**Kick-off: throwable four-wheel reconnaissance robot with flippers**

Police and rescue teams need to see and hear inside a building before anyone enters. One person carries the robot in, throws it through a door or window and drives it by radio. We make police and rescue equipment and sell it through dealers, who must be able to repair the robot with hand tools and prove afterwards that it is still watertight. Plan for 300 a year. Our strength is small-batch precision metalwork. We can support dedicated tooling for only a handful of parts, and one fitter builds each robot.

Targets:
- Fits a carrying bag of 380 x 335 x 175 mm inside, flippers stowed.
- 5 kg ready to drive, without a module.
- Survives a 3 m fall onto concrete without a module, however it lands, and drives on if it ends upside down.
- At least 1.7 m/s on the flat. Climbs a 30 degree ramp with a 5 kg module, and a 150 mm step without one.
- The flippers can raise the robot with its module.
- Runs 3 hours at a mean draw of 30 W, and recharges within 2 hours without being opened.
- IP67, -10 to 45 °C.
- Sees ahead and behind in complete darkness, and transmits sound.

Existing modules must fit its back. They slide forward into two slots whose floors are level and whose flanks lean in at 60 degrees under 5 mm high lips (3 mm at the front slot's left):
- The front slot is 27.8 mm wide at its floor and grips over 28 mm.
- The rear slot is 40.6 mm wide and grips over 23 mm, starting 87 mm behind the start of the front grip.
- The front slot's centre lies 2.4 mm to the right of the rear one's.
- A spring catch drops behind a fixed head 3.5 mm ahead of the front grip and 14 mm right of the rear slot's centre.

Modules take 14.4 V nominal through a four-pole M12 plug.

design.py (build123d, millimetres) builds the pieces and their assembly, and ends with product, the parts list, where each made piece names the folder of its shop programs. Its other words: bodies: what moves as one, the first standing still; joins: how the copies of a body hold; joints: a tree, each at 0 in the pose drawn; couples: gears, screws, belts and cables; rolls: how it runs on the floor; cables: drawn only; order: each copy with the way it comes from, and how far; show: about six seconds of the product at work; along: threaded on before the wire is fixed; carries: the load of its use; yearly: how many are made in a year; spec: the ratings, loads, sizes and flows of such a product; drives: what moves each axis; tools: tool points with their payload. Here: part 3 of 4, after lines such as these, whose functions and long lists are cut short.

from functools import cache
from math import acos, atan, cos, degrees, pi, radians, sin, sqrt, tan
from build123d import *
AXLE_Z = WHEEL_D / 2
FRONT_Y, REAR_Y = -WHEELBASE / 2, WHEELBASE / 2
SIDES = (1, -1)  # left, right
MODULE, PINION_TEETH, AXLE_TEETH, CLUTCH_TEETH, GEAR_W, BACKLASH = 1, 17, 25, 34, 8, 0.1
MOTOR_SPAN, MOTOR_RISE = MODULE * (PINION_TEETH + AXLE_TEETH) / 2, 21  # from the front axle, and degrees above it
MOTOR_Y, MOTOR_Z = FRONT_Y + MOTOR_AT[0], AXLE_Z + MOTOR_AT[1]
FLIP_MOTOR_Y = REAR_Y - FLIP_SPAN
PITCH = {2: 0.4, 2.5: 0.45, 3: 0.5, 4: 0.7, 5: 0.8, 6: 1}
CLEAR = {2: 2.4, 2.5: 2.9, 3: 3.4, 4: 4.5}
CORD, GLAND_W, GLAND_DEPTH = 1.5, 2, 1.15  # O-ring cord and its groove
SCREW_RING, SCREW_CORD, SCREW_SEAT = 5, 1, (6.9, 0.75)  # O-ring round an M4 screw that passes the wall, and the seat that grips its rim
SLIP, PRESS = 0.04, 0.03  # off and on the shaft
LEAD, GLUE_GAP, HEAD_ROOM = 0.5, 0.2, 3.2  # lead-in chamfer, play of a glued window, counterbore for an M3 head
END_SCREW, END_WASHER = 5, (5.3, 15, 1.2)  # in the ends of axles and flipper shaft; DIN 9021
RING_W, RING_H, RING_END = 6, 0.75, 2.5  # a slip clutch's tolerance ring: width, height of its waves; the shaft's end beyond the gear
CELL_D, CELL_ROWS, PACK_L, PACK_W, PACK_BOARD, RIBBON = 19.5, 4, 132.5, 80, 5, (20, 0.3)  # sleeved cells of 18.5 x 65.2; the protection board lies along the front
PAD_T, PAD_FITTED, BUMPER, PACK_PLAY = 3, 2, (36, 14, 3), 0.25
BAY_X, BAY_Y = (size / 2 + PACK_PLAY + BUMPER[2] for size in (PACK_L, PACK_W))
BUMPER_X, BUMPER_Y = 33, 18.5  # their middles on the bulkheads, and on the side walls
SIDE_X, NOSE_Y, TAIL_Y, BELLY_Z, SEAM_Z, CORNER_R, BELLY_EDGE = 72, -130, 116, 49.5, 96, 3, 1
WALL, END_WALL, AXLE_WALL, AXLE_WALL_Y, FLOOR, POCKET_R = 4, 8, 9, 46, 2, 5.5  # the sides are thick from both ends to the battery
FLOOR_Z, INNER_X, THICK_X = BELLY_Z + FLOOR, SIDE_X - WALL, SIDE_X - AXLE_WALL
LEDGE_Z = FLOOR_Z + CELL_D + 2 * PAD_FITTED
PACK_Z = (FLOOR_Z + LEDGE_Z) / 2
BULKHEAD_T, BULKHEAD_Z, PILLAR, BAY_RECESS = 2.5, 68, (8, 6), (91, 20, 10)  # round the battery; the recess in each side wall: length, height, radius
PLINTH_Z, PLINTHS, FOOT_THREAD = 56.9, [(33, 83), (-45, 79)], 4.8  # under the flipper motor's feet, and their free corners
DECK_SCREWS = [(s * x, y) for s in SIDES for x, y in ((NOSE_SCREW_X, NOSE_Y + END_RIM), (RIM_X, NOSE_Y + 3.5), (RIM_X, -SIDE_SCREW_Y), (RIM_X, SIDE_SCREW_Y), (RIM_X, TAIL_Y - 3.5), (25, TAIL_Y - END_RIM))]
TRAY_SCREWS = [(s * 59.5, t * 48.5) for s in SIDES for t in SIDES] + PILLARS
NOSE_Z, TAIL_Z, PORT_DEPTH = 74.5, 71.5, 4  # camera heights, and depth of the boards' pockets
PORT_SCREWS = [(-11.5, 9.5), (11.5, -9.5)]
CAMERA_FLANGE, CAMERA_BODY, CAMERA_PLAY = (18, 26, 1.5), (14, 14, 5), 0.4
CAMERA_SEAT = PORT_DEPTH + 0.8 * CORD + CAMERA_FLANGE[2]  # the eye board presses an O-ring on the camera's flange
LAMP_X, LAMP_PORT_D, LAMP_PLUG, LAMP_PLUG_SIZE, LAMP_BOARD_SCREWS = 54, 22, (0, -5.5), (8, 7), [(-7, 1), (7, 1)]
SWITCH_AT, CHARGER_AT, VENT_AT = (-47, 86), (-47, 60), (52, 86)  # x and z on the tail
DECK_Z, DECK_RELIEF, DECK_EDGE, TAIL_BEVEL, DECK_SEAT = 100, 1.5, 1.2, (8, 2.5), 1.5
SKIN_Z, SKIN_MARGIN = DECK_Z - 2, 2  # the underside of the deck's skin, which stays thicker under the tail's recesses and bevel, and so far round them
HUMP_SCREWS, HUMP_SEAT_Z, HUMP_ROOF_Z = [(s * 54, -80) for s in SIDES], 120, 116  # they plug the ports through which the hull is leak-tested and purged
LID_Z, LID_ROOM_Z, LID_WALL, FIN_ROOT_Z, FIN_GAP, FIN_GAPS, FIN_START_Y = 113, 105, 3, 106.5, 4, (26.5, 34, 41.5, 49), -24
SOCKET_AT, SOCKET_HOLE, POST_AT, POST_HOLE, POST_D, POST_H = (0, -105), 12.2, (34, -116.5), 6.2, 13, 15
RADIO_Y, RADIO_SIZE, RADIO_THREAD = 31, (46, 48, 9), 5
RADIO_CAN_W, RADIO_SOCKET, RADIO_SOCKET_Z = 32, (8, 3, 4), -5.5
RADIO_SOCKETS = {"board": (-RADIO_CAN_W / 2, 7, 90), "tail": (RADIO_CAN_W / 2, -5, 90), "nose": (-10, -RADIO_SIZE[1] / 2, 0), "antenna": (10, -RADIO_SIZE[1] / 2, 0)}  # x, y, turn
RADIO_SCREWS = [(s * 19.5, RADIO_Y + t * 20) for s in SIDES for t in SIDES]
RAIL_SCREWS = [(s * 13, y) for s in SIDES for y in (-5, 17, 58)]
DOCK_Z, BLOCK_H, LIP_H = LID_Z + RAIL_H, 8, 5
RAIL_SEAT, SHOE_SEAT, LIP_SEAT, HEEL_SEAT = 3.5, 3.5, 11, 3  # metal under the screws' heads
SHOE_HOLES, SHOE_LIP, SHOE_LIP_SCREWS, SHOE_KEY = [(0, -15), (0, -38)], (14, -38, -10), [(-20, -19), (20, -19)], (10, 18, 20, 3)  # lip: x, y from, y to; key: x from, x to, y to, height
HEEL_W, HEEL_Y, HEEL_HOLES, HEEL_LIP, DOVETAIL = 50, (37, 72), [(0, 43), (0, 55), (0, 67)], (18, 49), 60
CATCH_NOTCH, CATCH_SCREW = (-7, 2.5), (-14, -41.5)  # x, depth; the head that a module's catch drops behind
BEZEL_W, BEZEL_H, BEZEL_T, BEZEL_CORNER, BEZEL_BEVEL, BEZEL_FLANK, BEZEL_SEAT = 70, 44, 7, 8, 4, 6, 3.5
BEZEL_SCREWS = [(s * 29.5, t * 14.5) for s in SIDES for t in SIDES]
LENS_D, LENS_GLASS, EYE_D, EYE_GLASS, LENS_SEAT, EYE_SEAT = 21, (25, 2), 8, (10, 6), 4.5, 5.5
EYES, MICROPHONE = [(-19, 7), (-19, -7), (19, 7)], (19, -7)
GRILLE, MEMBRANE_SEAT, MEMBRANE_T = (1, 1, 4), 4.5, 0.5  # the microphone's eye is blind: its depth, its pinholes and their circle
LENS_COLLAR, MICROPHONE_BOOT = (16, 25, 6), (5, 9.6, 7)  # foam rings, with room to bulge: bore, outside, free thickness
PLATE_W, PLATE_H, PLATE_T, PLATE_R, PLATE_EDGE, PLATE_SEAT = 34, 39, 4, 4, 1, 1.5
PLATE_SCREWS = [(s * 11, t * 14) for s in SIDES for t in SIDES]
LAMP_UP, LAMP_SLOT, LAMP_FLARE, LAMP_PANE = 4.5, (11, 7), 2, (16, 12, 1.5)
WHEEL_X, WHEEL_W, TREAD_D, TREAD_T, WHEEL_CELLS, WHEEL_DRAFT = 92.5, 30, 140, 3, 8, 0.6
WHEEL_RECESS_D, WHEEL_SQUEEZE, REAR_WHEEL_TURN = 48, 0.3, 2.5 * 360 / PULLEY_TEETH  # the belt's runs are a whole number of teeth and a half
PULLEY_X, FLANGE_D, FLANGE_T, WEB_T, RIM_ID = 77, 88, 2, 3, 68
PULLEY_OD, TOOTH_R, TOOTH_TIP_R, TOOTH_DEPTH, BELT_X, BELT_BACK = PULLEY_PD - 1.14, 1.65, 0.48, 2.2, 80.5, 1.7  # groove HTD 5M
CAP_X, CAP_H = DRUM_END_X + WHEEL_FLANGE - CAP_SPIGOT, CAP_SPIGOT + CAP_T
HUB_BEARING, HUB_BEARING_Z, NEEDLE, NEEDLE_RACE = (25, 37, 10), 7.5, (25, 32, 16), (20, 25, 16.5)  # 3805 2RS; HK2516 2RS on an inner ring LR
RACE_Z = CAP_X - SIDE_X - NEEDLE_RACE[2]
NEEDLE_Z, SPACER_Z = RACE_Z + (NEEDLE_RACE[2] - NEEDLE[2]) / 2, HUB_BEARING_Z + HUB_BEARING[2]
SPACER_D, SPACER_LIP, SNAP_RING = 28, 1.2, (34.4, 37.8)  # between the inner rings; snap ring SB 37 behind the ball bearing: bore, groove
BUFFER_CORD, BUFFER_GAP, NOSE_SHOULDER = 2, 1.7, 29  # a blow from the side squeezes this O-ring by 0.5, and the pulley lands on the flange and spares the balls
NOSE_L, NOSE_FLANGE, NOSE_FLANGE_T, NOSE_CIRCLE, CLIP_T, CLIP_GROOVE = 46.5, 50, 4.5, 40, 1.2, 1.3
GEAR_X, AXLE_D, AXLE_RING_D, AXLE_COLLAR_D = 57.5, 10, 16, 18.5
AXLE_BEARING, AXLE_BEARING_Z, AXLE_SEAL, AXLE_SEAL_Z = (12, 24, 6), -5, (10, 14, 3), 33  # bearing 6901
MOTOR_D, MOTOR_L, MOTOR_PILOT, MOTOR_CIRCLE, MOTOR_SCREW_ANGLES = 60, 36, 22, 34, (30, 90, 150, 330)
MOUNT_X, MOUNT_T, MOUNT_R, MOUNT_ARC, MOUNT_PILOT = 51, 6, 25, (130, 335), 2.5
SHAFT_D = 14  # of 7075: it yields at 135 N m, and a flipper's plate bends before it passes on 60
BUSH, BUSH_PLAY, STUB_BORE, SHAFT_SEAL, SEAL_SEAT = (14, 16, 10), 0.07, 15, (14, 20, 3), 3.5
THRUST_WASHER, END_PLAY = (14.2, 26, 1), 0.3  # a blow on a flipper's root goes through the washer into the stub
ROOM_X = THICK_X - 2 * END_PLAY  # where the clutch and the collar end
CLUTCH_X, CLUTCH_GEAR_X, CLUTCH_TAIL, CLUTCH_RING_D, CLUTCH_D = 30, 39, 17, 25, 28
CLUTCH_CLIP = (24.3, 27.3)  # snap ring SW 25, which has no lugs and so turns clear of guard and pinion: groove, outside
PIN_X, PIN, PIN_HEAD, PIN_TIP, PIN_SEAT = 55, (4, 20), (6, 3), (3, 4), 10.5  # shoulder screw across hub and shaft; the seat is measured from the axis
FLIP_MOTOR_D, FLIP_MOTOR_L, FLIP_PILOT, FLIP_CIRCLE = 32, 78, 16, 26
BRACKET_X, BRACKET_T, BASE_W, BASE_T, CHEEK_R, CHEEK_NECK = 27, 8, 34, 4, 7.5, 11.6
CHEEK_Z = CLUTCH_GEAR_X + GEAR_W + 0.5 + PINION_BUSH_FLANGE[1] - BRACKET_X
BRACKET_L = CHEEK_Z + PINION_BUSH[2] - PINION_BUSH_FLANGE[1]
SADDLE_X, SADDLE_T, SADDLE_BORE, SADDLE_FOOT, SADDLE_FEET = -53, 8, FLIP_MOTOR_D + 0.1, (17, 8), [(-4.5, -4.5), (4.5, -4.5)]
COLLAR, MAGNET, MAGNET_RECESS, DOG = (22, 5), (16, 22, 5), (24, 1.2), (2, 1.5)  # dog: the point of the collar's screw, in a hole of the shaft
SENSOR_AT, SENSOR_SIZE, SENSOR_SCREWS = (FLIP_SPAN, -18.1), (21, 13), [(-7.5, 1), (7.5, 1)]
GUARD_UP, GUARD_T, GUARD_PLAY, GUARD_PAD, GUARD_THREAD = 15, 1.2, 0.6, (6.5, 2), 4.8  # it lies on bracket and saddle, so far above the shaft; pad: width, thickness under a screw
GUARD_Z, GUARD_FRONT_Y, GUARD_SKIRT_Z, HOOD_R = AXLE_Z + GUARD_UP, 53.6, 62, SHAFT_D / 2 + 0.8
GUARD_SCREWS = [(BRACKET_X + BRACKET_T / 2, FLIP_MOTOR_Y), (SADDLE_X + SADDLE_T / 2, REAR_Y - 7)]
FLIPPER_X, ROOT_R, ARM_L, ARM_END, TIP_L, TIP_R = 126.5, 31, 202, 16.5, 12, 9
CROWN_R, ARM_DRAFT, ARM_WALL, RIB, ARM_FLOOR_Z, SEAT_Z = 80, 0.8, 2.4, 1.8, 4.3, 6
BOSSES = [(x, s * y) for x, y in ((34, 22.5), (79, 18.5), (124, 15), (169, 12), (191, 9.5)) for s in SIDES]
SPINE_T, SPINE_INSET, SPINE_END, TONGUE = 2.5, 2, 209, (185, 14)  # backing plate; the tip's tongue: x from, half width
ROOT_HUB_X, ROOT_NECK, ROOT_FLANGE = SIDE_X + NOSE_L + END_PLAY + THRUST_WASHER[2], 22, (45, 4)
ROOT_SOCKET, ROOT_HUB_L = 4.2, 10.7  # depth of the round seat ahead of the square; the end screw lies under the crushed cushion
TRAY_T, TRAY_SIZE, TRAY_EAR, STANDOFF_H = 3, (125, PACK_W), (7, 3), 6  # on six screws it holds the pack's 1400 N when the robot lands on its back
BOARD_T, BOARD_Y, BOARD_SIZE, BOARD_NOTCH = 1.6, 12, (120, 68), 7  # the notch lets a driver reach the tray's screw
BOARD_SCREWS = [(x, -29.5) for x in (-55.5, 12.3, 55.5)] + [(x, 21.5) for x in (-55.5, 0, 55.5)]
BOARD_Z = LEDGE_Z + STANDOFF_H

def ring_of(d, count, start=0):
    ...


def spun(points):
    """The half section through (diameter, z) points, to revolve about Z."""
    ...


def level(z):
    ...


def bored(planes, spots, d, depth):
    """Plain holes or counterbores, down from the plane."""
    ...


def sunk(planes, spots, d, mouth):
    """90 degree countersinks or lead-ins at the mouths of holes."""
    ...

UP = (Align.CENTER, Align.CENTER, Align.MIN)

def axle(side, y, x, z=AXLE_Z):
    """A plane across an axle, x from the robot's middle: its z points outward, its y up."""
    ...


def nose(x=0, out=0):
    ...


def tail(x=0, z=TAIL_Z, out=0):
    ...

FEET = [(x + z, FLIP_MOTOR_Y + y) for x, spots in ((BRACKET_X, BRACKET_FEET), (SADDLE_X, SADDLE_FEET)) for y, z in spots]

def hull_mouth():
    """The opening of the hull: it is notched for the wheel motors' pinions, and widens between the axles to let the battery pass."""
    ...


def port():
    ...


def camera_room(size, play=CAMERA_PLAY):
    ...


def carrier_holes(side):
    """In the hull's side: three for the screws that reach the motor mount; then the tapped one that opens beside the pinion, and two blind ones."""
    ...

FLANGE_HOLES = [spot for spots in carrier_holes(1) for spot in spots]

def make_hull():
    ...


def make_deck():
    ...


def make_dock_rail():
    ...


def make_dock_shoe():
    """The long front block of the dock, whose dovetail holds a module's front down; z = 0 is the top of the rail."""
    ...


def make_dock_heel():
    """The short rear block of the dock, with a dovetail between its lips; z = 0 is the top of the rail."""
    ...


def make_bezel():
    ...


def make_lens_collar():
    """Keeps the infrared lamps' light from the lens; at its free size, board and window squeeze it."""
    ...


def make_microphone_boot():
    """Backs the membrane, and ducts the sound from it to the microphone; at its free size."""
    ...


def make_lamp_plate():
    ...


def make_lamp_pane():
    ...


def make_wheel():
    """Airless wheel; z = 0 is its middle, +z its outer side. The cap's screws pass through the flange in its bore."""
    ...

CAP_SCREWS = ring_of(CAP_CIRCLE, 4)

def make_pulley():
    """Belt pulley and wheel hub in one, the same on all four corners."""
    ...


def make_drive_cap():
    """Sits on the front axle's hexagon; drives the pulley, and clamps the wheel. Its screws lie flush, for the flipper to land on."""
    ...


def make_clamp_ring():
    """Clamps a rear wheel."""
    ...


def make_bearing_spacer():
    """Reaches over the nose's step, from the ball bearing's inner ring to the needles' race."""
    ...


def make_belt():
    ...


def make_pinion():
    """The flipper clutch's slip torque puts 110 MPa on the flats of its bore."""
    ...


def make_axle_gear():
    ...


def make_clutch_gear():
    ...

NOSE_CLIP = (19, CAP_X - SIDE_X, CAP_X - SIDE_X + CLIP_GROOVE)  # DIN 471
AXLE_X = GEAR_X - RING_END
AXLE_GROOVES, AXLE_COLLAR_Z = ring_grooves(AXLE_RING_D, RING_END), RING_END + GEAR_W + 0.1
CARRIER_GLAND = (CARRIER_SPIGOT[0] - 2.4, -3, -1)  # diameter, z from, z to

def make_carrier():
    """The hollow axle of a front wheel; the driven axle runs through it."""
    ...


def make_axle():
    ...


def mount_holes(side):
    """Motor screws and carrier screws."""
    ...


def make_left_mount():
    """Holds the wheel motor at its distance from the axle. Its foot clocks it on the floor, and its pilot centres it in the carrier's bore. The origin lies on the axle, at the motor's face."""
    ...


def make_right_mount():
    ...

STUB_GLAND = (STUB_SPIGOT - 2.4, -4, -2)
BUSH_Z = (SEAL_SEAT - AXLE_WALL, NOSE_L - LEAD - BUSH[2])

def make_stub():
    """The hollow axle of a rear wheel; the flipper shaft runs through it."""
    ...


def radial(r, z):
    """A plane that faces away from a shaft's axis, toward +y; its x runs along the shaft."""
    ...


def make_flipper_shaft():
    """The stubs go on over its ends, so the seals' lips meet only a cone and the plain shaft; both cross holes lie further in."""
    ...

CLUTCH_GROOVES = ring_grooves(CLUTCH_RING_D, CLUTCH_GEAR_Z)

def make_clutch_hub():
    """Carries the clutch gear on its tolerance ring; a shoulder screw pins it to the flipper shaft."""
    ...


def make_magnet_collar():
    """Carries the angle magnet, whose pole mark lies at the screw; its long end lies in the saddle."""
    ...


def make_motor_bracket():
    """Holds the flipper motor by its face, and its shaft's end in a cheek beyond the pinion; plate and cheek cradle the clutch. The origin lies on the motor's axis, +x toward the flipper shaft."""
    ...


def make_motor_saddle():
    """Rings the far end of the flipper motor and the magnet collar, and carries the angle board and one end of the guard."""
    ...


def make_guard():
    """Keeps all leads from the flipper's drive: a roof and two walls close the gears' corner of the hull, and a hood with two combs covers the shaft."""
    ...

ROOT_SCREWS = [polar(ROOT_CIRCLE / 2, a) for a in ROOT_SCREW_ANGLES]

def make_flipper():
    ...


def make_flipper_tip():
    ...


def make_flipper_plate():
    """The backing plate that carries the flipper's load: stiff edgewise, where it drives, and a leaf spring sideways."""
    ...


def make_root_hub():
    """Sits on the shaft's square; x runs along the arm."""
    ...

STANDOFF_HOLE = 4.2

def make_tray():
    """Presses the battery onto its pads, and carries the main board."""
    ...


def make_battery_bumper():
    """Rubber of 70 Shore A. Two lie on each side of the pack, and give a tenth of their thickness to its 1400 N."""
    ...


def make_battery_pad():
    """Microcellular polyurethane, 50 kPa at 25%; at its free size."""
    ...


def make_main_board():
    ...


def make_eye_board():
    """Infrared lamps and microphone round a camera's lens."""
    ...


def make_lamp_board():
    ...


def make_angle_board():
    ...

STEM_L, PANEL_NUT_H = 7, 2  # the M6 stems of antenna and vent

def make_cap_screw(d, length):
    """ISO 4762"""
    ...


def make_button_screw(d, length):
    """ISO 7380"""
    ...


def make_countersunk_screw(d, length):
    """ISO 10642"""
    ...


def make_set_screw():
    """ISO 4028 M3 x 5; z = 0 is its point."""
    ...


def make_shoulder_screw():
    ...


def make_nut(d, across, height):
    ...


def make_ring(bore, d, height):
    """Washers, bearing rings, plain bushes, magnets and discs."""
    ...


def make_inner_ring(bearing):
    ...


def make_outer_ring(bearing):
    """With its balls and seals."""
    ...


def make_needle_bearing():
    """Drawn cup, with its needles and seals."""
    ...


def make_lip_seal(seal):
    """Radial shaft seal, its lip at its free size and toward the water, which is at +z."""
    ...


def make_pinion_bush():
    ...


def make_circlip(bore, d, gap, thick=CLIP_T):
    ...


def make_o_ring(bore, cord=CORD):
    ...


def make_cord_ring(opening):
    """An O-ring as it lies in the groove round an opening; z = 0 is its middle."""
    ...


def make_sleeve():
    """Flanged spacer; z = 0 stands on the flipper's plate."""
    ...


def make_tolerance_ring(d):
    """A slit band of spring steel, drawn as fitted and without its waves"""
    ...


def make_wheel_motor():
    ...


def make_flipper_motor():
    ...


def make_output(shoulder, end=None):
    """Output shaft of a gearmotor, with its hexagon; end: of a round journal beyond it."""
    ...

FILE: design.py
def make_battery():
    """Eight 18650 cells, two end to end in each of four rows, in a sleeve with their protection board. The ribbon that lifts it runs round its middle, and its end lies folded on top."""
    cells, (wide, thick) = PACK_W - PACK_BOARD - CELL_D, RIBBON
    with BuildPart() as pack:
        with BuildSketch(Plane.YZ):
            with Locations((PACK_BOARD / 2, CELL_D / 2)):
                with GridLocations(cells / (CELL_ROWS - 1), 0, CELL_ROWS, 1):
                    Circle(CELL_D / 2)
            with Locations((-PACK_W / 2, CELL_D / 2)):
                Rectangle(PACK_BOARD + CELL_D / 2 + cells, CELL_D - 2, align=(Align.MIN, Align.CENTER))
        extrude(amount=PACK_L / 2, both=True)
        with BuildSketch(Plane.YZ):
            with Locations((0, CELL_D / 2)):
                RectangleRounded(PACK_W + 2 * thick, CELL_D + 2 * thick, 4)
        extrude(amount=wide / 2, both=True)
        with Locations((0, 0, CELL_D + thick)):
            Box(wide, PACK_W / 2, thick, align=UP)
    return pack.part


def make_radio():
    """Its cooling face at z = 0, the can with its four sockets below."""
    w, length, h = RADIO_SIZE
    with BuildPart() as radio:
        with BuildSketch():
            RectangleRounded(w, length, 3)
        extrude(amount=-2)
        with BuildSketch():
            RectangleRounded(RADIO_CAN_W, length, 2)
        extrude(amount=-h)
        with Locations([Location((x, y, RADIO_SOCKET_Z), turn) for x, y, turn in RADIO_SOCKETS.values()]):
            Box(*RADIO_SOCKET)
        bored(Plane.XY, [(x, y - RADIO_Y) for x, y in RADIO_SCREWS], CLEAR[2.5], 2)
    return radio.part


def make_camera():
    """Camera with an M12 lens in a flanged holder; z = 0 bears on the wall."""
    with BuildPart() as camera:
        extrude(camera_room(CAMERA_FLANGE, 0), CAMERA_FLANGE[2])
        extrude(camera_room(CAMERA_BODY, 0), -CAMERA_BODY[2])
        Cylinder(CAMERA_BODY[0] / 2, CAMERA_SEAT + 2, align=UP)
        sunk(level(CAMERA_SEAT + 2), [(0, 0)], 9, 12)
    return camera.part


def make_payload_socket():
    """M12 circular socket under its screwed cap; z = 0 bears on the deck."""
    with BuildPart() as socket:
        with BuildSketch():
            RegularPolygon(8, 6, major_radius=False)
        extrude(amount=2.5)
        revolve(spun([(0, -12), (12, -12), (12, 0), (13, 0), (13, 4), (11.5, 4), (11.5, 9), (13, 9), (13, 12), (11, 13), (4, 13), (4, 15), (0, 15)]))
        with Locations((0, 0, 9.5)), PolarLocations(7, 8):
            Cylinder(1.2, 4, align=UP, mode=Mode.SUBTRACT)
    return socket.part


def make_antenna():
    """Helical stub in a tubular cover; z = 0 bears on the deck."""
    with BuildPart() as antenna:
        revolve(spun([(0, -STEM_L), (6, -STEM_L), (6, 0), (POST_D - 0.6, 0), (POST_D, 0.3), (POST_D, POST_H - 0.5), (POST_D - 1, POST_H), (POST_D - 3, POST_H), (POST_D - 3, POST_H - 4), (0, POST_H - 4)]))
    return antenna.part


def make_switch():
    with BuildPart() as switch:
        revolve(spun([(0, -13), (9, -13), (9, -9), (12, -9), (12, 0), (14, 0), (14, 0.8), (12.5, 1.5), (9, 1.5), (9, 2), (0, 2)]))
    return switch.part


def make_charging_socket():
    with BuildPart() as socket:
        revolve(spun([(0, -12), (6.5, -12), (6.5, -9), (8, -9), (8, 0), (11, 0), (11, 4), (10, 5), (0, 5)]))
    return socket.part


def make_vent():
    with BuildPart() as vent:
        with BuildSketch():
            RegularPolygon(5, 6, major_radius=False)
        extrude(amount=2)
        revolve(spun([(0, -STEM_L), (6, -STEM_L), (6, 0), (9, 0), (9, 3.5), (8, 4), (0, 4)]))
    return vent.part


# ================================================================ places
def on(plane, spots=((0, 0),), z=0, turn=0):
    return [plane.location * Location((0, 0, z), (0, 0, turn)) * Pos(x, y) for x, y in spots]


def front(x, spots=((0, 0),), turn=0):
    """Places on the left, then on the right front axle."""
    return [place for side in SIDES for place in on(axle(side, FRONT_Y, x), spots, turn=turn)]


def rear(x, spots=((0, 0),), turn=0):
    return [place for side in SIDES for place in on(axle(side, REAR_Y, x), spots, turn=side * turn)]


def arms(x, spots=((0, 0),)):
    """Places on the two flippers, which point forward."""
    return [place for side in SIDES for place in on(Plane((side * x, REAR_Y, AXLE_Z), x_dir=(0, -1, 0), z_dir=(side, 0, 0)), spots)]


def corners(x, spots=((0, 0),)):
    """Places on the four wheels."""
    return front(x, spots) + rear(x, spots, -REAR_WHEEL_TURN)


def ports(out, spots=((0, 0),)):
    return [place for face in (nose(), tail()) for place in on(face, spots, out)]


def lamps(out, spots=((0, 0),)):
    return [place for side in SIDES for place in on(nose(side * LAMP_X), spots, out)]


def flipper_line(x, y=REAR_Y, turn=0):
    return on(axle(1, y, x), turn=turn)[0]


def meshed(toward, count):
    """Turn of a pinion that stands in that direction from a gear."""
    return toward + 180 + (180 + toward * count) / PINION_TEETH


def motors(x, mesh=False):
    return [on(axle(side, MOTOR_Y, x, MOTOR_Z), turn=meshed(90 + side * (MOTOR_RISE - 90), AXLE_TEETH) if mesh else 0)[0] for side in SIDES]


OVER = Location((0, 0, 0), (180, 0, 0))
FLIP_MESH = meshed(180, CLUTCH_TEETH)
SENSOR_FACE = Plane((SADDLE_X, FLIP_MOTOR_Y + SENSOR_AT[0], AXLE_Z + SENSOR_AT[1]), x_dir=(0, -1, 0), z_dir=(-1, 0, 0))
SEAL_OUT, SCREW_SEAL_OUT = CORD / 2 - GLAND_DEPTH, -SCREW_SEAT[1] / 2
RING_LAND, LENS_ROOM = (GEAR_W - RING_W) / 2, (BOARD_T - PORT_DEPTH, LENS_SEAT - LENS_GLASS[1])
BUMPER_BEDS = [*(Plane((s * BAY_X, t * BUMPER_Y, PACK_Z), x_dir=(0, 1, 0), z_dir=(-s, 0, 0)) for s in SIDES for t in SIDES),
               *(Plane((s * BUMPER_X, t * BAY_Y, BULKHEAD_Z - BUMPER[1] / 2), x_dir=(1, 0, 0), z_dir=(0, -t, 0)) for t in SIDES for s in SIDES)]

if __name__ == "__main__":
    wheel, pulley, pinion, flipper, tip, plate, belt = make_wheel(), make_pulley(), make_pinion(), make_flipper(), make_flipper_tip(), make_flipper_plate(), make_belt()
    bezel, lamp_plate, pane, eye_board, lamp_board, camera, pad = make_bezel(), make_lamp_plate(), make_lamp_pane(), make_eye_board(), make_lamp_board(), make_camera(), make_battery_pad()
    carrier, shaft, axle_gear, cap, stub, clamp, root_hub = make_carrier(), make_axle(), make_axle_gear(), make_drive_cap(), make_stub(), make_clamp_ring(), make_root_hub()
    motor, output, port_seal, bumper = make_wheel_motor(), make_output(GEAR_X - MOUNT_X), make_cord_ring(port()), make_battery_bumper()

    lens_collar, boot, axle_race, hub_race = make_lens_collar(), make_microphone_boot(), make_outer_ring(AXLE_BEARING), make_outer_ring(HUB_BEARING)
    screw_seals = [*(at for s in SIDES for at in on(axle(s, FRONT_Y, THICK_X + SCREW_SEAL_OUT), mount_holes(s)[1])), *on(level(HUMP_SEAT_Z + SCREW_SEAL_OUT), HUMP_SCREWS)]
    needle_bearing, spacer = make_needle_bearing(), make_bearing_spacer()
    carrier_faces = [axle(side, FRONT_Y, SIDE_X + NOSE_FLANGE_T) for side in SIDES]
    collar = Plane((-ROOM_X, REAR_Y, AXLE_Z), x_dir=(0, 1, 0), z_dir=(1, 0, 0)).location
    assembly = Compound(children=[
        make_hull(),  # Hull-1
        make_deck(),  # Deck-1
        Pos(0, 0, SEAM_Z + SEAL_OUT) * make_cord_ring(hull_mouth()),  # Deck seal-1
        *[at * make_cap_screw(2.5, 8) for at in on(level(SEAM_Z + DECK_SEAT), DECK_SCREWS)],  # Deck screw
        *[at * make_button_screw(4, 6) for at in on(level(HUMP_SEAT_Z), HUMP_SCREWS)],  # Hump screw
        Pos(0, 0, LID_Z) * make_dock_rail(),  # Dock rail-1
        *[at * make_cap_screw(3, 8) for at in on(level(LID_Z + RAIL_SEAT), RAIL_SCREWS)],  # Rail screw
        Pos(0, 0, DOCK_Z) * make_dock_shoe(),  # Dock shoe-1
        *[at * make_cap_screw(4, 10) for at in on(level(DOCK_Z + SHOE_SEAT), SHOE_HOLES)],  # Shoe screw
        *[at * make_button_screw(3, 16) for at in on(level(DOCK_Z + LIP_SEAT), SHOE_LIP_SCREWS)],  # Lip screw
        Pos(*CATCH_SCREW, DOCK_Z + BLOCK_H - CATCH_NOTCH[1]) * make_cap_screw(2, 5),  # Catch screw-1
        Pos(0, 0, DOCK_Z) * make_dock_heel(),  # Dock heel-1
        *[at * make_cap_screw(2.5, 8) for at in on(level(DOCK_Z + HEEL_SEAT), HEEL_HOLES)],  # Heel screw
        Pos(*SOCKET_AT, DECK_Z) * make_payload_socket(),  # Payload socket-1
        Pos(*SOCKET_AT, SKIN_Z - 6) * make_nut(12, 18, 6),  # Socket nut-1
        Pos(*POST_AT, DECK_Z) * make_antenna(),  # Antenna-1
        Pos(*POST_AT, SKIN_Z - PANEL_NUT_H) * make_nut(6, 8, PANEL_NUT_H),  # Antenna nut-1
        Pos(0, RADIO_Y, LID_ROOM_Z) * make_radio(),  # Radio-1
        *[at * OVER * make_cap_screw(2.5, 6) for at in on(level(LID_ROOM_Z - 2), RADIO_SCREWS)],  # Radio screw
        *[at * bezel for at in ports(0)],  # Bezel
        *[at * port_seal for at in ports(SEAL_OUT)],  # Bezel seal
        *[at * make_cap_screw(3, 8) for at in ports(BEZEL_SEAT, BEZEL_SCREWS)],  # Bezel screw
        *[at * make_ring(0, *LENS_GLASS) for at in ports(LENS_SEAT - LENS_GLASS[1])],  # Lens window
        *[at * make_ring(0, *EYE_GLASS) for at in ports(EYE_SEAT - EYE_GLASS[1], EYES)],  # Infrared window
        *[at * make_ring(0, EYE_GLASS[0], MEMBRANE_T) for at in ports(MEMBRANE_SEAT - MEMBRANE_T, [MICROPHONE])],  # Microphone membrane
        *[at * eye_board for at in ports(-PORT_DEPTH)],  # Eye board
        *[at * lens_collar for at in ports((sum(LENS_ROOM) - LENS_COLLAR[2]) / 2)],  # Lens collar
        *[at * boot for at in ports(MEMBRANE_SEAT - MEMBRANE_T - MICROPHONE_BOOT[2], [MICROPHONE])],  # Microphone boot
        *[at * make_cap_screw(2, 5) for at in ports(BOARD_T - PORT_DEPTH, PORT_SCREWS)],  # Eye board screw
        *[at * camera for at in ports(-CAMERA_SEAT)],  # Camera
        *[at * make_o_ring(CAMERA_BODY[0]) for at in ports((CAMERA_FLANGE[2] - CAMERA_SEAT - PORT_DEPTH) / 2)],  # Camera ring
        *[at * lamp_plate for at in lamps(0)],  # Lamp plate
        *[at * pane for at in lamps(0, [(0, LAMP_UP)])],  # Lamp pane
        *[at * make_o_ring(24.5) for at in lamps(SEAL_OUT)],  # Lamp seal
        *[at * make_cap_screw(2.5, 6) for at in lamps(PLATE_SEAT, PLATE_SCREWS)],  # Lamp plate screw
        *[at * lamp_board for at in lamps(-PORT_DEPTH)],  # Lamp board
        *[at * make_cap_screw(2, 5) for at in lamps(BOARD_T - PORT_DEPTH, LAMP_BOARD_SCREWS)],  # Lamp board screw
        tail(*SWITCH_AT).location * make_switch(),  # Power switch-1
        tail(*SWITCH_AT, -WALL - PANEL_NUT_H).location * make_nut(12, 14, PANEL_NUT_H),  # Switch nut-1
        tail(*CHARGER_AT).location * make_charging_socket(),  # Charging socket-1
        tail(*CHARGER_AT, -WALL - PANEL_NUT_H).location * make_nut(8, 10, PANEL_NUT_H),  # Charging socket nut-1
        tail(*VENT_AT).location * make_vent(),  # Vent-1
        tail(*VENT_AT, -WALL - PANEL_NUT_H).location * make_nut(6, 8, PANEL_NUT_H),  # Vent nut-1
        Pos(0, 0, FLOOR_Z + PAD_FITTED) * make_battery(),  # Battery-1
        *[Pos(0, 0, z) * pad for z in (FLOOR_Z, LEDGE_Z - PAD_T)],  # Battery pad
        *[bed.location * bumper for bed in BUMPER_BEDS],  # Battery bumper
        Pos(0, 0, LEDGE_Z) * make_tray(),  # Tray-1
        *[at * make_cap_screw(2.5, 8) for at in on(level(LEDGE_Z + TRAY_T), TRAY_SCREWS)],  # Tray screw
        *[Pos(x, y + BOARD_Y, LEDGE_Z) * make_ring(3, STANDOFF_HOLE, STANDOFF_H) for x, y in BOARD_SCREWS],  # Standoff
        Pos(0, BOARD_Y, BOARD_Z) * make_main_board(),  # Main board-1
        *[Pos(x, y + BOARD_Y, BOARD_Z + BOARD_T) * make_button_screw(3, 6) for x, y in BOARD_SCREWS],  # Main board screw
        front(MOUNT_X)[0] * make_left_mount(),  # Left motor mount-1
        front(MOUNT_X)[1] * make_right_mount(),  # Right motor mount-1
        *[at * motor for at in motors(MOUNT_X)],  # Wheel motor
        *[at * output for at in motors(MOUNT_X, True)],  # Wheel motor output
        *[at * make_cap_screw(3, 8) for s in SIDES for at in on(axle(s, FRONT_Y, MOUNT_X + MOUNT_T - HEAD_ROOM), mount_holes(s)[0])],  # Wheel motor screw
        *[at * pinion for at in motors(GEAR_X, True) + [flipper_line(CLUTCH_GEAR_X, FLIP_MOTOR_Y, FLIP_MESH)]],  # Pinion
        *[at * carrier for at in front(SIDE_X)],  # Carrier
        *[at * make_o_ring(CARRIER_GLAND[0]) for at in front(SIDE_X + CARRIER_GLAND[1] + 1)],  # Carrier seal
        *[at * make_countersunk_screw(4, 20) for s, face in zip(SIDES, carrier_faces) for at in on(face, mount_holes(s)[1])],  # Carrier screw
        *[at * make_countersunk_screw(4, 10) for s, face in zip(SIDES, carrier_faces) for at in on(face, carrier_holes(s)[1])],  # Short carrier screw
        *[at * shaft for at in front(AXLE_X)],  # Axle
        *[at * axle_gear for at in front(GEAR_X)],  # Axle gear
        *[at * make_tolerance_ring(AXLE_RING_D) for at in front(GEAR_X + RING_LAND)],  # Axle tolerance ring
        *[at * make_circlip(AXLE_GROOVES[1][0], 19.6, 3, 1) for at in front(AXLE_X + AXLE_GROOVES[1][1])],  # Gear circlip
        *[at * make_inner_ring(AXLE_BEARING) for at in front(SIDE_X + AXLE_BEARING_Z)],  # Axle bearing inner
        *[at * axle_race for at in front(SIDE_X + AXLE_BEARING_Z)],  # Axle bearing outer
        *[at * make_lip_seal(AXLE_SEAL) for at in front(SIDE_X + AXLE_SEAL_Z)],  # Axle seal
        *[at * cap for at in front(CAP_X)],  # Drive cap
        *[at * make_countersunk_screw(END_SCREW, 10) for at in front(CAP_X + CAP_H)],  # Axle screw
        *[at * pulley for at in corners(PULLEY_X)],  # Pulley
        *[at * wheel for at in corners(WHEEL_X + WHEEL_W / 2)],  # Wheel
        *[at * make_countersunk_screw(3, 10) for at in corners(CAP_X + CAP_H, CAP_SCREWS)],  # Wheel screw
        *[axle(side, 0, BELT_X).location * belt for side in SIDES],  # Belt
        *[at * stub for at in rear(SIDE_X)],  # Stub
        *[at * make_o_ring(STUB_GLAND[0]) for at in rear(SIDE_X + STUB_GLAND[1] + 1)],  # Stub seal
        *[at * make_countersunk_screw(4, 10) for at in rear(SIDE_X + NOSE_FLANGE_T, FLANGE_HOLES)],  # Stub screw
        *[at * Pos(0, 0, z) * make_ring(BUSH[0] + BUSH_PLAY, BUSH[1] + PRESS, BUSH[2]) for at in rear(SIDE_X) for z in BUSH_Z],  # Shaft bush
        *[at * make_lip_seal(SHAFT_SEAL) for at in rear(SIDE_X + BUSH_Z[0] - SHAFT_SEAL[2])],  # Shaft seal
        *[at * make_o_ring(HUB_BEARING[0], BUFFER_CORD) for at in corners(SIDE_X + HUB_BEARING_Z - BUFFER_GAP / 2)],  # Hub buffer
        *[at * make_inner_ring(HUB_BEARING) for at in corners(SIDE_X + HUB_BEARING_Z)],  # Hub bearing inner
        *[at * hub_race for at in corners(SIDE_X + HUB_BEARING_Z)],  # Hub bearing outer
        *[at * make_circlip(*SNAP_RING, 8) for at in corners(SIDE_X + HUB_BEARING_Z - CLIP_T)],  # Hub snap ring
        *[at * spacer for at in corners(SIDE_X + SPACER_Z)],  # Bearing spacer
        *[at * make_ring(*NEEDLE_RACE) for at in corners(SIDE_X + RACE_Z)],  # Needle race
        *[at * needle_bearing for at in corners(SIDE_X + NEEDLE_Z)],  # Needle bearing
        *[at * make_circlip(NOSE_CLIP[0], 23.6, 3) for at in corners(SIDE_X + NOSE_CLIP[1])],  # Stub circlip
        *[at * clamp for at in corners(CAP_X)[2:]],  # Clamp ring
        flipper_line(0) * make_flipper_shaft(),  # Flipper shaft-1
        flipper_line(CLUTCH_X) * make_clutch_hub(),  # Clutch hub-1
        flipper_line(0) * radial(PIN_SEAT, PIN_X).location * make_shoulder_screw(),  # Clutch pin-1
        flipper_line(CLUTCH_GEAR_X) * make_clutch_gear(),  # Clutch gear-1
        flipper_line(CLUTCH_GEAR_X + RING_LAND) * make_tolerance_ring(CLUTCH_RING_D),  # Clutch tolerance ring-1
        flipper_line(CLUTCH_X + CLUTCH_GROOVES[1][1]) * make_circlip(*CLUTCH_CLIP, 3),  # Clutch circlip-1
        collar * make_magnet_collar(),  # Magnet collar-1
        collar * radial(SHAFT_D / 2 - DOG[1], COLLAR[1] / 2).location * make_set_screw(),  # Collar screw-1
        collar * Pos(0, 0, COLLAR[1]) * make_ring(*MAGNET),  # Magnet-1
        flipper_line(BRACKET_X, FLIP_MOTOR_Y) * make_motor_bracket(),  # Motor bracket-1
        flipper_line(SADDLE_X, FLIP_MOTOR_Y) * make_motor_saddle(),  # Motor saddle-1
        flipper_line(BRACKET_X, FLIP_MOTOR_Y) * make_flipper_motor(),  # Flipper motor-1
        flipper_line(BRACKET_X, FLIP_MOTOR_Y, FLIP_MESH) * make_output(CLUTCH_GEAR_X - BRACKET_X, BRACKET_L),  # Flipper motor output-1
        flipper_line(BRACKET_X + CHEEK_Z, FLIP_MOTOR_Y) * make_pinion_bush(),  # Pinion bush-1
        *[at * make_cap_screw(3, 10) for at in on(axle(1, FLIP_MOTOR_Y, BRACKET_X + BRACKET_T - HEAD_ROOM), ring_of(FLIP_CIRCLE, 4, 45))],  # Flipper motor screw
        *[at * make_countersunk_screw(3, 8) for at in on(level(PLINTH_Z + BASE_T), FEET)],  # Foot screw
        *[at * make_o_ring(SCREW_RING, SCREW_CORD) for at in screw_seals],  # Screw seal
        SENSOR_FACE.location * make_angle_board(),  # Angle board-1
        *[at * make_cap_screw(2, 6) for at in on(SENSOR_FACE, SENSOR_SCREWS, BOARD_T)],  # Angle board screw
        make_guard(),  # Guard-1
        *[at * make_cap_screw(2.5, 6) for at in on(level(GUARD_Z + GUARD_PAD[1]), GUARD_SCREWS)],  # Guard screw
        *[at * make_ring(*THRUST_WASHER) for at in rear(ROOT_HUB_X - THRUST_WASHER[2])],  # Thrust washer
        *[at * root_hub for at in arms(ROOT_HUB_X)],  # Root hub
        *[at * plate for at in arms(FLIPPER_X)],  # Flipper plate
        *[at * flipper for at in arms(FLIPPER_X)],  # Flipper
        *[at * tip for at in arms(FLIPPER_X)],  # Flipper tip
        *[at * make_sleeve() for at in arms(FLIPPER_X + SPINE_T, BOSSES + ROOT_SCREWS)],  # Flipper sleeve
        *[at * make_button_screw(3, 6) for at in arms(FLIPPER_X + SEAT_Z, BOSSES)],  # Flipper screw
        *[at * make_button_screw(3, 10) for at in arms(FLIPPER_X + SEAT_Z, ROOT_SCREWS)],  # Root screw
        *[at * make_ring(*END_WASHER) for at in rear(ROOT_HUB_X + ROOT_HUB_L)],  # End washer
        *[at * make_button_screw(END_SCREW, 10) for at in rear(ROOT_HUB_X + ROOT_HUB_L + END_WASHER[2])],  # End screw
    ])


# ================================================================ product
def copies(name, first, last=None):
    """Name-1 to Name-first, or Name-first to Name-last."""
    return [f"{name}-{k}" for k in (range(first, last + 1) if last else range(1, first + 1))]


def share(name, k, count):
    """The k-th set of count copies: 1 is the left side or the nose, 2 the right side or the tail."""
    return copies(name, (k - 1) * count + 1, k * count)


def made(name, material, finish, **more):
    return {name: {"folder": name.lower().replace(" ", "_"), "material": material, "finish": finish, **more}}


def bought(what, *names, **more):
    return {name: {"bought": what, **more} for name in names}


def thread(d, start, end, male=False, pitch=None):
    return {"male": male, "d": d, "pitch": pitch or PITCH[d], "from": list(start), "to": list(end)}


def put(what, way, travel=20):
    return {"put": what if isinstance(what, list) else [what], "from": list(way), "travel": travel}


def first(what):
    return {"put": [what]}


def toward(way, s=-1):
    return [s * v for v in way]


ALU, HARD_ALU = "aluminium 6061-T6", "aluminium 7075-T6"
GEAR_STEEL, AXLE_STEEL, SPRING_STEEL, STAINLESS = "case-hardening steel 16MnCr5", "stainless steel 420", "spring steel", "stainless steel 304"
GREY, DARK, BLACK = "#67666c anodised aluminium", "#4c4b51 anodised aluminium", "#333236 anodised aluminium"
NBR = dict(material="rubber NBR", finish="black rubber")
STEEL = dict(material=STAINLESS, finish="stainless steel")
KEY_STEEL = dict(material=AXLE_STEEL, finish="stainless steel")
BEARING_PLASTIC = dict(material="plastic", finish="grey plastic")
SPRINGY = dict(material=SPRING_STEEL, finish="blackened steel", flexible=True)
STAINLESS_SPRINGY = dict(material="stainless spring steel 301", finish="stainless steel", flexible=True)
BLACK_SCREW = dict(material=STAINLESS, finish="blackened steel")
STRONG_SCREW = dict(material="alloy steel 42CrMo4", finish="black zinc steel")  # class 10.9, in zinc flake
PLATED = dict(material="bearing steel 100Cr6", finish="zinc steel")
ABOVE, BELOW, X_AXIS = (0, 0, 1), (0, 0, -1), [1, 0, 0]
SIDE_NAMES = (("left", 1, 1), ("right", 2, -1))
WHEEL_MOTOR = "brushless motor 60 x 36 with 13:1 planetary gear and Hall sensors, 14.4 V 70 W, 1.8 N m, 360 rpm, 8 mm hexagon shaft"
FLIPPER_MOTOR = "DC motor 32 x 78 with 246:1 planetary gear, 14.4 V 25 W, 7.1 N m, 23 rpm, 8 mm hexagon shaft"
HUB_BEARING_NAME = "sealed double-row angular contact ball bearing 3805 2RS, 25 x 37 x 10, plated against rust"
WHEEL_RATIO, FLIP_RATIO = AXLE_TEETH / PINION_TEETH, CLUTCH_TEETH / PINION_TEETH

pieces = {
    **made("Hull", HARD_ALU, GREY), **made("Deck", HARD_ALU, GREY), **made("Dock rail", ALU, DARK), **made("Dock shoe", ALU, GREY), **made("Dock heel", ALU, GREY),
    **made("Bezel", ALU, GREY), **made("Lamp plate", ALU, GREY), **made("Lamp pane", "acrylic", "clear"),
    **made("Wheel", "TPU", "#3a393d plastic"), **made("Pulley", ALU, DARK), **made("Drive cap", HARD_ALU, BLACK), **made("Clamp ring", ALU, BLACK),
    **made("Carrier", HARD_ALU, DARK), **made("Axle", AXLE_STEEL, "stainless steel"), **made("Left motor mount", ALU, "aluminium"), **made("Right motor mount", ALU, "aluminium"),
    **made("Pinion", GEAR_STEEL, "steel"), **made("Axle gear", GEAR_STEEL, "steel"), **made("Clutch gear", GEAR_STEEL, "steel"),
    **made("Stub", HARD_ALU, DARK), **made("Flipper shaft", HARD_ALU, DARK), **made("Clutch hub", HARD_ALU, DARK),
    **made("Magnet collar", ALU, "aluminium"), **made("Motor bracket", ALU, "aluminium"), **made("Motor saddle", ALU, "aluminium"),
    **made("Root hub", HARD_ALU, BLACK), **made("Flipper plate", HARD_ALU, BLACK), **made("Flipper", "TPU", "#3a393d plastic"), **made("Flipper tip", "TPU", "#3a393d plastic"),
    **made("Bearing spacer", ALU, DARK), **made("Guard", "PA12", "white plastic"),
    **made("Tray", ALU, "aluminium"), **made("Battery pad", "foam", "black foam"), **made("Battery bumper", "rubber EPDM", "black rubber"),
    **made("Lens collar", "foam", "black foam"), **made("Microphone boot", "foam", "black foam"),
    **made("Main board", "FR4", "green"), **made("Eye board", "FR4", "black"), **made("Lamp board", "FR4", "white"), **made("Angle board", "FR4", "green"),
    **bought(WHEEL_MOTOR, "Wheel motor", material="aluminium", finish="black paint", grams=225,
             threads=[thread(3, (x, y, 0), (x, y, -6.5)) for x, y in ring_of(MOTOR_CIRCLE, 6, 30)]),
    **bought(WHEEL_MOTOR, "Wheel motor output", material="steel", finish="steel", grams=11),
    **bought(FLIPPER_MOTOR, "Flipper motor", material="steel", finish="steel", grams=260,
             threads=[thread(3, (x, y, 0), (x, y, -6.5)) for x, y in ring_of(FLIP_CIRCLE, 4, 45)]),
    **bought(FLIPPER_MOTOR, "Flipper motor output", material="steel", finish="steel", grams=14),
    **bought("lithium-ion pack 4S2P 18650, 14.4 V 6.7 Ah, 20 A lasting and 30 A for 10 s, with protection board, thermistor and pull ribbon", "Battery", material="plastic", finish="#2a55a0 plastic", grams=420),
    **bought("mesh radio and video encoder module 5 V 6 W", "Radio", material="aluminium", finish="aluminium", grams=40),
    **bought("low-light camera 14 x 14, 5 V 0.5 W, with M12 lens in a flanged holder", "Camera", material="plastic", finish="black plastic", grams=8),
    **bought("sealed M12 circular socket, 4 poles, with screw cap", "Payload socket", material="brass", finish="chrome", grams=16, threads=[thread(12, (0, 0, 0), (0, 0, -12), True, 1)]),
    **bought("sealed stub antenna 13 x 15, 2.4 GHz 50 ohm, with M6 stem and lead", "Antenna", material="plastic", finish="black plastic", grams=5, threads=[thread(6, (0, 0, 0), (0, 0, -STEM_L), True, 0.75)]),
    **bought("sealed latching push switch 12 mm, 24 V 1 A", "Power switch", material="plastic", finish="black plastic", grams=5, threads=[thread(12, (0, 0, 0), (0, 0, -9), True, 0.75)]),
    **bought("panel nut M12 x 0.75", "Switch nut", **STEEL, threads=[thread(12, (0, 0, 0), (0, 0, PANEL_NUT_H), pitch=0.75)]),
    **bought("sealed charging socket M8, 16.8 V 5 A, with cap", "Charging socket", material="plastic", finish="black plastic", grams=5, threads=[thread(8, (0, 0, 0), (0, 0, -9), True, 0.5)]),
    **bought("panel nut M8 x 0.5", "Charging socket nut", **STEEL, threads=[thread(8, (0, 0, 0), (0, 0, PANEL_NUT_H), pitch=0.5)]),
    **bought("sealed membrane vent M6, IP67", "Vent", material="plastic", finish="black plastic", grams=1, threads=[thread(6, (0, 0, 0), (0, 0, -STEM_L), True, 0.75)]),
    **bought("panel nut M6 x 0.75", "Antenna nut", "Vent nut", **STEEL, threads=[thread(6, (0, 0, 0), (0, 0, PANEL_NUT_H), pitch=0.75)]),
    **bought("coated glass window 25 x 2", "Lens window", material="glass", finish="clear"),
    **bought("glass light guide 10 x 6", "Infrared window", material="glass", finish="clear"),
    **bought("self-adhesive acoustic membrane 10 mm, IP67", "Microphone membrane", material="plastic", finish="dark grey plastic"),
    **bought("timing belt HTD 605-5M-9", "Belt", material="rubber", finish="#3a393d rubber", grams=20),
    **bought("BEARING 6901", "Axle bearing inner", "Axle bearing outer"),
    **bought(HUB_BEARING_NAME, "Hub bearing inner", **PLATED, grams=10), **bought(HUB_BEARING_NAME, "Hub bearing outer", **PLATED, grams=18),
    **bought("sealed drawn-cup needle bearing HK2516 2RS, 25 x 32 x 16, plated against rust", "Needle bearing", **PLATED, grams=27),
    **bought("hardened inner ring LR 20 x 25 x 16.5, plated against rust", "Needle race", **PLATED),
    **bought("dry-running polymer plain bearing 14 x 16 x 10", "Shaft bush", **BEARING_PLASTIC), **bought("dry-running flanged polymer plain bearing 8 x 10 x 8", "Pinion bush", **BEARING_PLASTIC),
    **bought("hardened thrust washer 14 x 26 x 1", "Thrust washer", **KEY_STEEL),
    **bought("radial shaft seal 10 x 14 x 3 NBR", "Axle seal", **NBR), **bought("radial shaft seal 14 x 20 x 3 NBR", "Shaft seal", **NBR),
    **bought("O-ring 230 x 1.5 NBR", "Deck seal", **NBR), **bought("O-ring 48 x 1.5 NBR", "Bezel seal", **NBR), **bought("ORING 24.5x1.5", "Lamp seal", **NBR),
    **bought("O-ring 27 x 1.5 NBR", "Carrier seal", **NBR), **bought("O-ring 23 x 1.5 NBR", "Stub seal", **NBR),  # drawn stretched into their grooves
    **bought("ORING 5x1", "Screw seal", **NBR), **bought("ORING 14x1.5", "Camera ring", **NBR), **bought("ORING 25x2", "Hub buffer", **NBR),
    **bought("greased tolerance ring 16 x 6 for a slip clutch of 5.5 N m", "Axle tolerance ring", **SPRINGY), **bought("circlip DIN 471 16 x 1", "Gear circlip", **SPRINGY),
    **bought("greased tolerance ring 25 x 6 for a slip clutch of 18 N m", "Clutch tolerance ring", **SPRINGY), **bought("snap ring for shafts SW 25, 1.2 thick", "Clutch circlip", **SPRINGY),
    **bought("circlip DIN 471 20 x 1.2", "Stub circlip", **STAINLESS_SPRINGY), **bought("snap ring for bores SB 37, 1.2 thick", "Hub snap ring", **STAINLESS_SPRINGY),
    **bought("flanged spacer sleeve for M3, 4.5 x 3.5, flange 6.2", "Flipper sleeve", **BLACK_SCREW),
    **bought("wide washer DIN 9021 M5, 15 x 1.2", "End washer", material=STAINLESS, finish="blackened steel"),
    **bought("diametric ring magnet 22 x 16 x 5", "Magnet", material="steel", finish="nickel"),
    **bought("shoulder screw 4 x 20, M3", "Clutch pin", material="steel", finish="blackened steel", threads=[thread(PIN_TIP[0], (0, 0, -PIN[1]), (0, 0, -PIN[1] - PIN_TIP[1]), True)]),
    **bought("set screw with dog point ISO 4028 M3 x 5", "Collar screw", **STEEL, threads=[thread(3, (0, 0, DOG[1] + 0.7), (0, 0, 5), True)]),
    **bought("ISO4035 M12x1", "Socket nut"), **bought("STANDOFF M3x6", "Standoff"),
    **bought("ISO4762 M2x5", "Eye board screw", "Lamp board screw", "Catch screw"), **bought("ISO4762 M2x6", "Angle board screw"),
    **bought("ISO4762 M2.5x6", "Radio screw", "Lamp plate screw", "Guard screw", **BLACK_SCREW), **bought("ISO4762 M2.5x8", "Deck screw", "Heel screw", "Tray screw", **BLACK_SCREW),
    **bought("ISO4762 M3x8", "Rail screw", "Bezel screw", "Wheel motor screw", **BLACK_SCREW),
    **bought("ISO4762 M3x10", "Flipper motor screw", **BLACK_SCREW), **bought("ISO4762 M4x10", "Shoe screw", **BLACK_SCREW),
    **bought("ISO7380 M3x6", "Main board screw"), **bought("ISO7380 M3x6", "Flipper screw", **BLACK_SCREW), **bought("ISO7380 M3x10", "Root screw", **BLACK_SCREW),
    **bought("ISO7380 M3x16", "Lip screw", **BLACK_SCREW),
    **bought("ISO7380 M4x6", "Hump screw", **BLACK_SCREW), **bought("ISO7380 M5x10", "End screw", **BLACK_SCREW), **bought("ISO10642 M5x10", "Axle screw", **BLACK_SCREW),
    **bought("ISO10642 M3x8", "Foot screw"), **bought("ISO10642 M3x10", "Wheel screw", **BLACK_SCREW),
    **bought("ISO10642 M4x10", "Stub screw", "Short carrier screw", **STRONG_SCREW), **bought("ISO10642 M4x20", "Carrier screw", **STRONG_SCREW),
}

bodies = {"hull": ["Hull-1"]}
# All screws are set in medium thread locker.
joins = [["Magnet-1", "Magnet collar-1", "glue"], ["Pinion bush-1", "Motor bracket-1", "press"], *[["Clutch tolerance ring-1", name, "press"] for name in ("Clutch hub-1", "Clutch gear-1")],
         *[[f"Pinion-{k}", shaft, "glue"] for k, shaft in enumerate((*copies("Wheel motor output", 2), "Flipper motor output-1"), 1)],  # driven by the hexagon; a retaining compound holds them along it
         *[[f"{ring}-{k}", f"Pulley-{k}", "press"] for k in range(1, 5) for ring in ("Hub bearing outer", "Needle bearing")],
         *[[name, "Hull-1", "glue"] for name in copies("Short carrier screw", 6)[::3]],  # thread sealant: theirs are the only tapped holes of the six that open into the hull
         ["Battery pad-2", "Tray-1", "glue"], *[[name, "Hull-1", "glue"] for name in ("Battery pad-1", *copies("Battery bumper", len(BUMPER_BEDS)))],
         *[[name, "Tray-1", "press"] for name in copies("Standoff", len(BOARD_SCREWS))]]  # self-clinching: their heads sink into the sheet and aren't drawn
joints, couples, drives = [], [], []
HUB, SLEEVES = ("Pulley", "Wheel", "Hub bearing outer", "Hub snap ring", "Needle bearing"), len(BOSSES + ROOT_SCREWS)

for name, k, side in SIDE_NAMES:
    bodies[f"{name} front wheel"] = [*(f"{p}-{k}" for p in (*HUB, "Axle", "Axle gear", "Axle tolerance ring", "Gear circlip", "Axle bearing inner", "Drive cap", "Axle screw")), *share("Wheel screw", k, 4)]
    bodies[f"{name} rear wheel"] = [*(f"{p}-{k + 2}" for p in HUB), f"Clamp ring-{k}", *share("Wheel screw", k + 2, 4)]
    bodies[f"{name} motor shaft"] = [f"Wheel motor output-{k}", f"Pinion-{k}"]
    joints += [{"name": f"{name} drive", "type": "hinge", "on": "hull", "moves": f"{name} front wheel", "at": [side * (WHEEL_X + WHEEL_W / 2), FRONT_Y, AXLE_Z], "axis": X_AXIS},
               {"name": f"{name} rear", "type": "hinge", "on": "hull", "moves": f"{name} rear wheel", "at": [side * (WHEEL_X + WHEEL_W / 2), REAR_Y, AXLE_Z], "axis": X_AXIS},
               {"name": f"{name} motor", "type": "hinge", "on": "hull", "moves": f"{name} motor shaft", "at": [side * MOUNT_X, MOTOR_Y, MOTOR_Z], "axis": X_AXIS}]
    couples += [{"follows": f"{name} motor", "drive": f"{name} drive", "ratio": -WHEEL_RATIO, "between": [f"Pinion-{k}", f"Axle gear-{k}"]},
                {"follows": f"{name} rear", "drive": f"{name} drive", "between": [f"Pulley-{k + 2}", f"Pulley-{k}"], "belt": f"Belt-{k}"}]
    # 1.8 N m and 360 rpm through 25:17 give 2.5 N m and 245 rpm, which is 2.0 m/s; 35 degrees with full load ask 2.3 N m. The bridge's 10 A give 4.2 N m.
    # When a landing spins the wheels up, the axle gear slips at 5.5 N m, which is 3.7 at the gearhead.
    drives += [{"joint": f"{name} drive", "by": [f"Wheel motor-{k}", f"Wheel motor output-{k}"], "rated": 2.5, "peak": 4.2, "speed": 1470}]
    joins += [*[[f"Axle tolerance ring-{k}", f"{p}-{k}", "press"] for p in ("Axle", "Axle gear")], [f"Axle bearing inner-{k}", f"Axle-{k}", "press"], [f"Axle seal-{k}", f"Carrier-{k}", "press"],
              *[[part, f"Stub-{k}", "press"] for part in (f"Shaft seal-{k}", *share("Shaft bush", k, 2))], *[[f"{p}-{k}", f"Eye board-{k}", "glue"] for p in ("Lens collar", "Microphone boot")],
              [f"Lamp pane-{k}", f"Lamp plate-{k}", "glue"], *[[pane, f"Bezel-{k}", "glue"] for pane in (f"Lens window-{k}", f"Microphone membrane-{k}", *share("Infrared window", k, 3))]]
# Axle gears and clutch gear slip on their tolerance rings under a blow; here they are fast to their shafts
bodies["flippers"] = ["Flipper shaft-1", "Clutch hub-1", "Clutch pin-1", "Clutch gear-1", "Clutch tolerance ring-1", "Clutch circlip-1", "Magnet collar-1", "Collar screw-1", "Magnet-1",
                      *(c for p in ("Thrust washer", "Root hub", "Flipper plate", "Flipper", "Flipper tip", "End washer", "End screw") for c in copies(p, 2)),
                      *copies("Flipper screw", 2 * len(BOSSES)), *copies("Root screw", 2 * len(ROOT_SCREWS)), *copies("Flipper sleeve", 2 * SLEEVES)]
bodies["flipper motor shaft"] = ["Flipper motor output-1", "Pinion-3"]
joints += [{"name": "flippers", "type": "hinge", "on": "hull", "moves": "flippers", "at": [0, REAR_Y, AXLE_Z], "axis": [-1, 0, 0]},
           {"name": "flipper motor", "type": "hinge", "on": "hull", "moves": "flipper motor shaft", "at": [BRACKET_X, FLIP_MOTOR_Y, AXLE_Z], "axis": [-1, 0, 0]}]
couples += [{"follows": "flipper motor", "drive": "flippers", "ratio": -FLIP_RATIO, "between": ["Pinion-3", "Clutch gear-1"]}]
# 7.1 N m and 23 rpm through 34:17 give 13.5 N m and 11.5 rpm; lifting the robot with its full load asks 12.5 N m. The clutch slips at 18.
drives += [{"joint": "flippers", "by": ["Flipper motor-1", "Flipper motor output-1"], "rated": 13.5, "peak": 18, "speed": 69}]

order = [first("Hull-1"), put(["Power switch-1", "Charging socket-1", "Vent-1"], (0, 1, 0)), put(["Switch nut-1", "Charging socket nut-1", "Vent nut-1"], (0, -1, 0), 15),
         *[put(share("Battery bumper", k, 2), way) for k, way in enumerate(((-1, 0, 0), X_AXIS, (0, -1, 0), (0, 1, 0)), 1)]]
for k, out in ((1, (0, -1, 0)), (2, (0, 1, 0))):  # cameras and lamps
    order += [put(f"Camera-{k}", out), put(f"Camera ring-{k}", out), put(f"Eye board-{k}", out), put(share("Eye board screw", k, 2), out),
              put([f"Lens collar-{k}", f"Microphone boot-{k}", f"Bezel seal-{k}"], out),
              {"group": f"bezel {k}", "steps": [first(f"Bezel-{k}"), put([f"Lens window-{k}", f"Microphone membrane-{k}", *share("Infrared window", k, 3)], toward(out))]},
              put(f"@bezel {k}", out), put(share("Bezel screw", k, 4), out),
              put(f"Lamp board-{k}", (0, -1, 0)), put(share("Lamp board screw", k, 2), (0, -1, 0)), put(f"Lamp seal-{k}", (0, -1, 0)),
              {"group": f"lamp {k}", "steps": [first(f"Lamp plate-{k}"), put(f"Lamp pane-{k}", (0, 1, 0))]}, put(f"@lamp {k}", (0, -1, 0)), put(share("Lamp plate screw", k, 4), (0, -1, 0))]
for name, k, side in SIDE_NAMES:  # wheel drives
    out, inward = (side, 0, 0), (-side, 0, 0)
    order += [{"group": f"{name} motor", "steps": [first(f"{name.title()} motor mount-1"), put([f"Wheel motor-{k}", f"Wheel motor output-{k}"], inward, 30),
                                                   put(share("Wheel motor screw", k, 4), out), put(f"Pinion-{k}", out), put(share("Screw seal", k, 3), out)]},
              {"put": [f"@{name} motor"], "path": [[-side * (MOUNT_PILOT + 0.5), 0, 0], [0, 0, 70]]},
              {"group": f"{name} axle", "steps": [first(f"Axle-{k}"), put([f"Axle bearing inner-{k}", f"Axle bearing outer-{k}"], out, 60),
                                                  *[put(f"{p}-{k}", inward) for p in ("Axle tolerance ring", "Axle gear", "Gear circlip")]]},
              {"group": f"{name} carrier", "steps": [first(f"Carrier-{k}"), put(f"Carrier seal-{k}", inward), put(f"@{name} axle", inward, 60), put(f"Axle seal-{k}", out, 25)]},
              put(f"@{name} carrier", out, 30), put(share("Carrier screw", k, 3) + share("Short carrier screw", k, 3), out, 65)]
order += [  # flipper drive: saddle and bracket hold collar and clutch in line for the shaft
    {"group": "collar", "steps": [first("Magnet collar-1"), put("Magnet-1", X_AXIS)]},
    {"group": "flipper motor", "steps": [first("Motor bracket-1"), put("Pinion bush-1", toward(X_AXIS), 35), put("Pinion-3", ABOVE, 30), put(["Flipper motor-1", "Flipper motor output-1"], toward(X_AXIS), 40),
                                         put(copies("Flipper motor screw", 4), X_AXIS, 40), put("Motor saddle-1", toward(X_AXIS)), put("Angle board-1", toward(X_AXIS)),
                                         put(copies("Angle board screw", 2), toward(X_AXIS)), put("@collar", toward(X_AXIS))]},
    put("@flipper motor", ABOVE, 55), put(copies("Foot screw", len(FEET)), ABOVE, 50),
    {"group": "clutch", "steps": [first("Clutch hub-1"), *[put(c, toward(X_AXIS), 25) for c in ("Clutch tolerance ring-1", "Clutch gear-1", "Clutch circlip-1")]]},
    {"put": ["@clutch"], "path": [[0, 2.3, 0.7], [0, 0, 45]]},
    # the bare shaft goes through the hull's empty bores, before any seal is there
    put("Flipper shaft-1", X_AXIS, 270), put(["Clutch pin-1", "Collar screw-1"], ABOVE, 40), put("Guard-1", ABOVE, 45), put(copies("Guard screw", 2), ABOVE)]
for name, k, side in SIDE_NAMES:  # stubs over the shaft's ends, running gear and flippers
    out, inward = (side, 0, 0), (-side, 0, 0)
    order += [{"group": f"{name} stub", "steps": [first(f"Stub-{k}"), put(f"Shaft bush-{2 * k - 1}", inward), put(f"Shaft bush-{2 * k}", out), put(f"Shaft seal-{k}", inward), put(f"Stub seal-{k}", inward)]},
              put(f"@{name} stub", out, 75), put(share("Stub screw", k, len(FLANGE_HOLES)), out, 70)]
    for n in (k, k + 2):
        order += [{"group": f"hub {n}", "steps": [first(f"Pulley-{n}"), put(f"Needle bearing-{n}", out, 30), put(f"Bearing spacer-{n}", inward, 30),
                                                  put([f"Hub bearing inner-{n}", f"Hub bearing outer-{n}"], inward), put(f"Hub snap ring-{n}", inward)]},
                  put(f"Hub buffer-{n}", out, 60), put(f"@hub {n}", out, 60), put(f"Needle race-{n}", out, 35), put(f"Stub circlip-{n}", out, 30)]
    order += [put(f"Belt-{k}", out, 60), put([f"Wheel-{k}", f"Wheel-{k + 2}"], out, 45), put([f"Drive cap-{k}", f"Clamp ring-{k}"], out, 30),
              put(share("Wheel screw", k, 4) + share("Wheel screw", k + 2, 4), out, 30), put(f"Axle screw-{k}", out, 25),
              {"group": f"{name} flipper", "steps": [first(f"Flipper-{k}"), put(f"Flipper tip-{k}", inward), put(share("Flipper sleeve", k, SLEEVES), out, 25), put(f"Flipper plate-{k}", inward),
                                                     put(share("Flipper screw", k, len(BOSSES)), out, 30), put(f"Root hub-{k}", inward, 25), put(share("Root screw", k, len(ROOT_SCREWS)), out, 35)]},
              put(f"Thrust washer-{k}", out, 25), put(f"@{name} flipper", out, 30), put(f"End washer-{k}", out, 25), put(f"End screw-{k}", out, 35)]
order += [
    # battery, and the tray that lifts off it with the main board
    put("Battery pad-1", ABOVE, 50), put("Battery-1", ABOVE, 50),
    {"group": "tray", "steps": [first("Tray-1"), put(copies("Standoff", len(BOARD_SCREWS)), BELOW, 10), put("Battery pad-2", BELOW), put("Main board-1", ABOVE),
                                put(copies("Main board screw", len(BOARD_SCREWS)), ABOVE)]},
    put("@tray", ABOVE, 40), put(copies("Tray screw", len(TRAY_SCREWS)), ABOVE, 35),
    # deck and dock
    {"group": "deck", "steps": [first("Deck-1"), put("Radio-1", BELOW), put(copies("Radio screw", 4), BELOW), put(["Payload socket-1", "Antenna-1"], ABOVE, 40), put(["Socket nut-1", "Antenna nut-1"], BELOW)]},
    put("Deck seal-1", ABOVE, 30), put("@deck", ABOVE, 70), put(copies("Deck screw", len(DECK_SCREWS)), ABOVE, 35), put(copies("Screw seal", 7, 8), ABOVE), put(copies("Hump screw", 2), ABOVE),
    put("Dock rail-1", ABOVE), put(copies("Rail screw", len(RAIL_SCREWS)), ABOVE), put(["Dock shoe-1", "Dock heel-1"], ABOVE),
    put(copies("Shoe screw", 2) + copies("Lip screw", 2) + copies("Heel screw", 3) + ["Catch screw-1"], ABOVE, 25)]
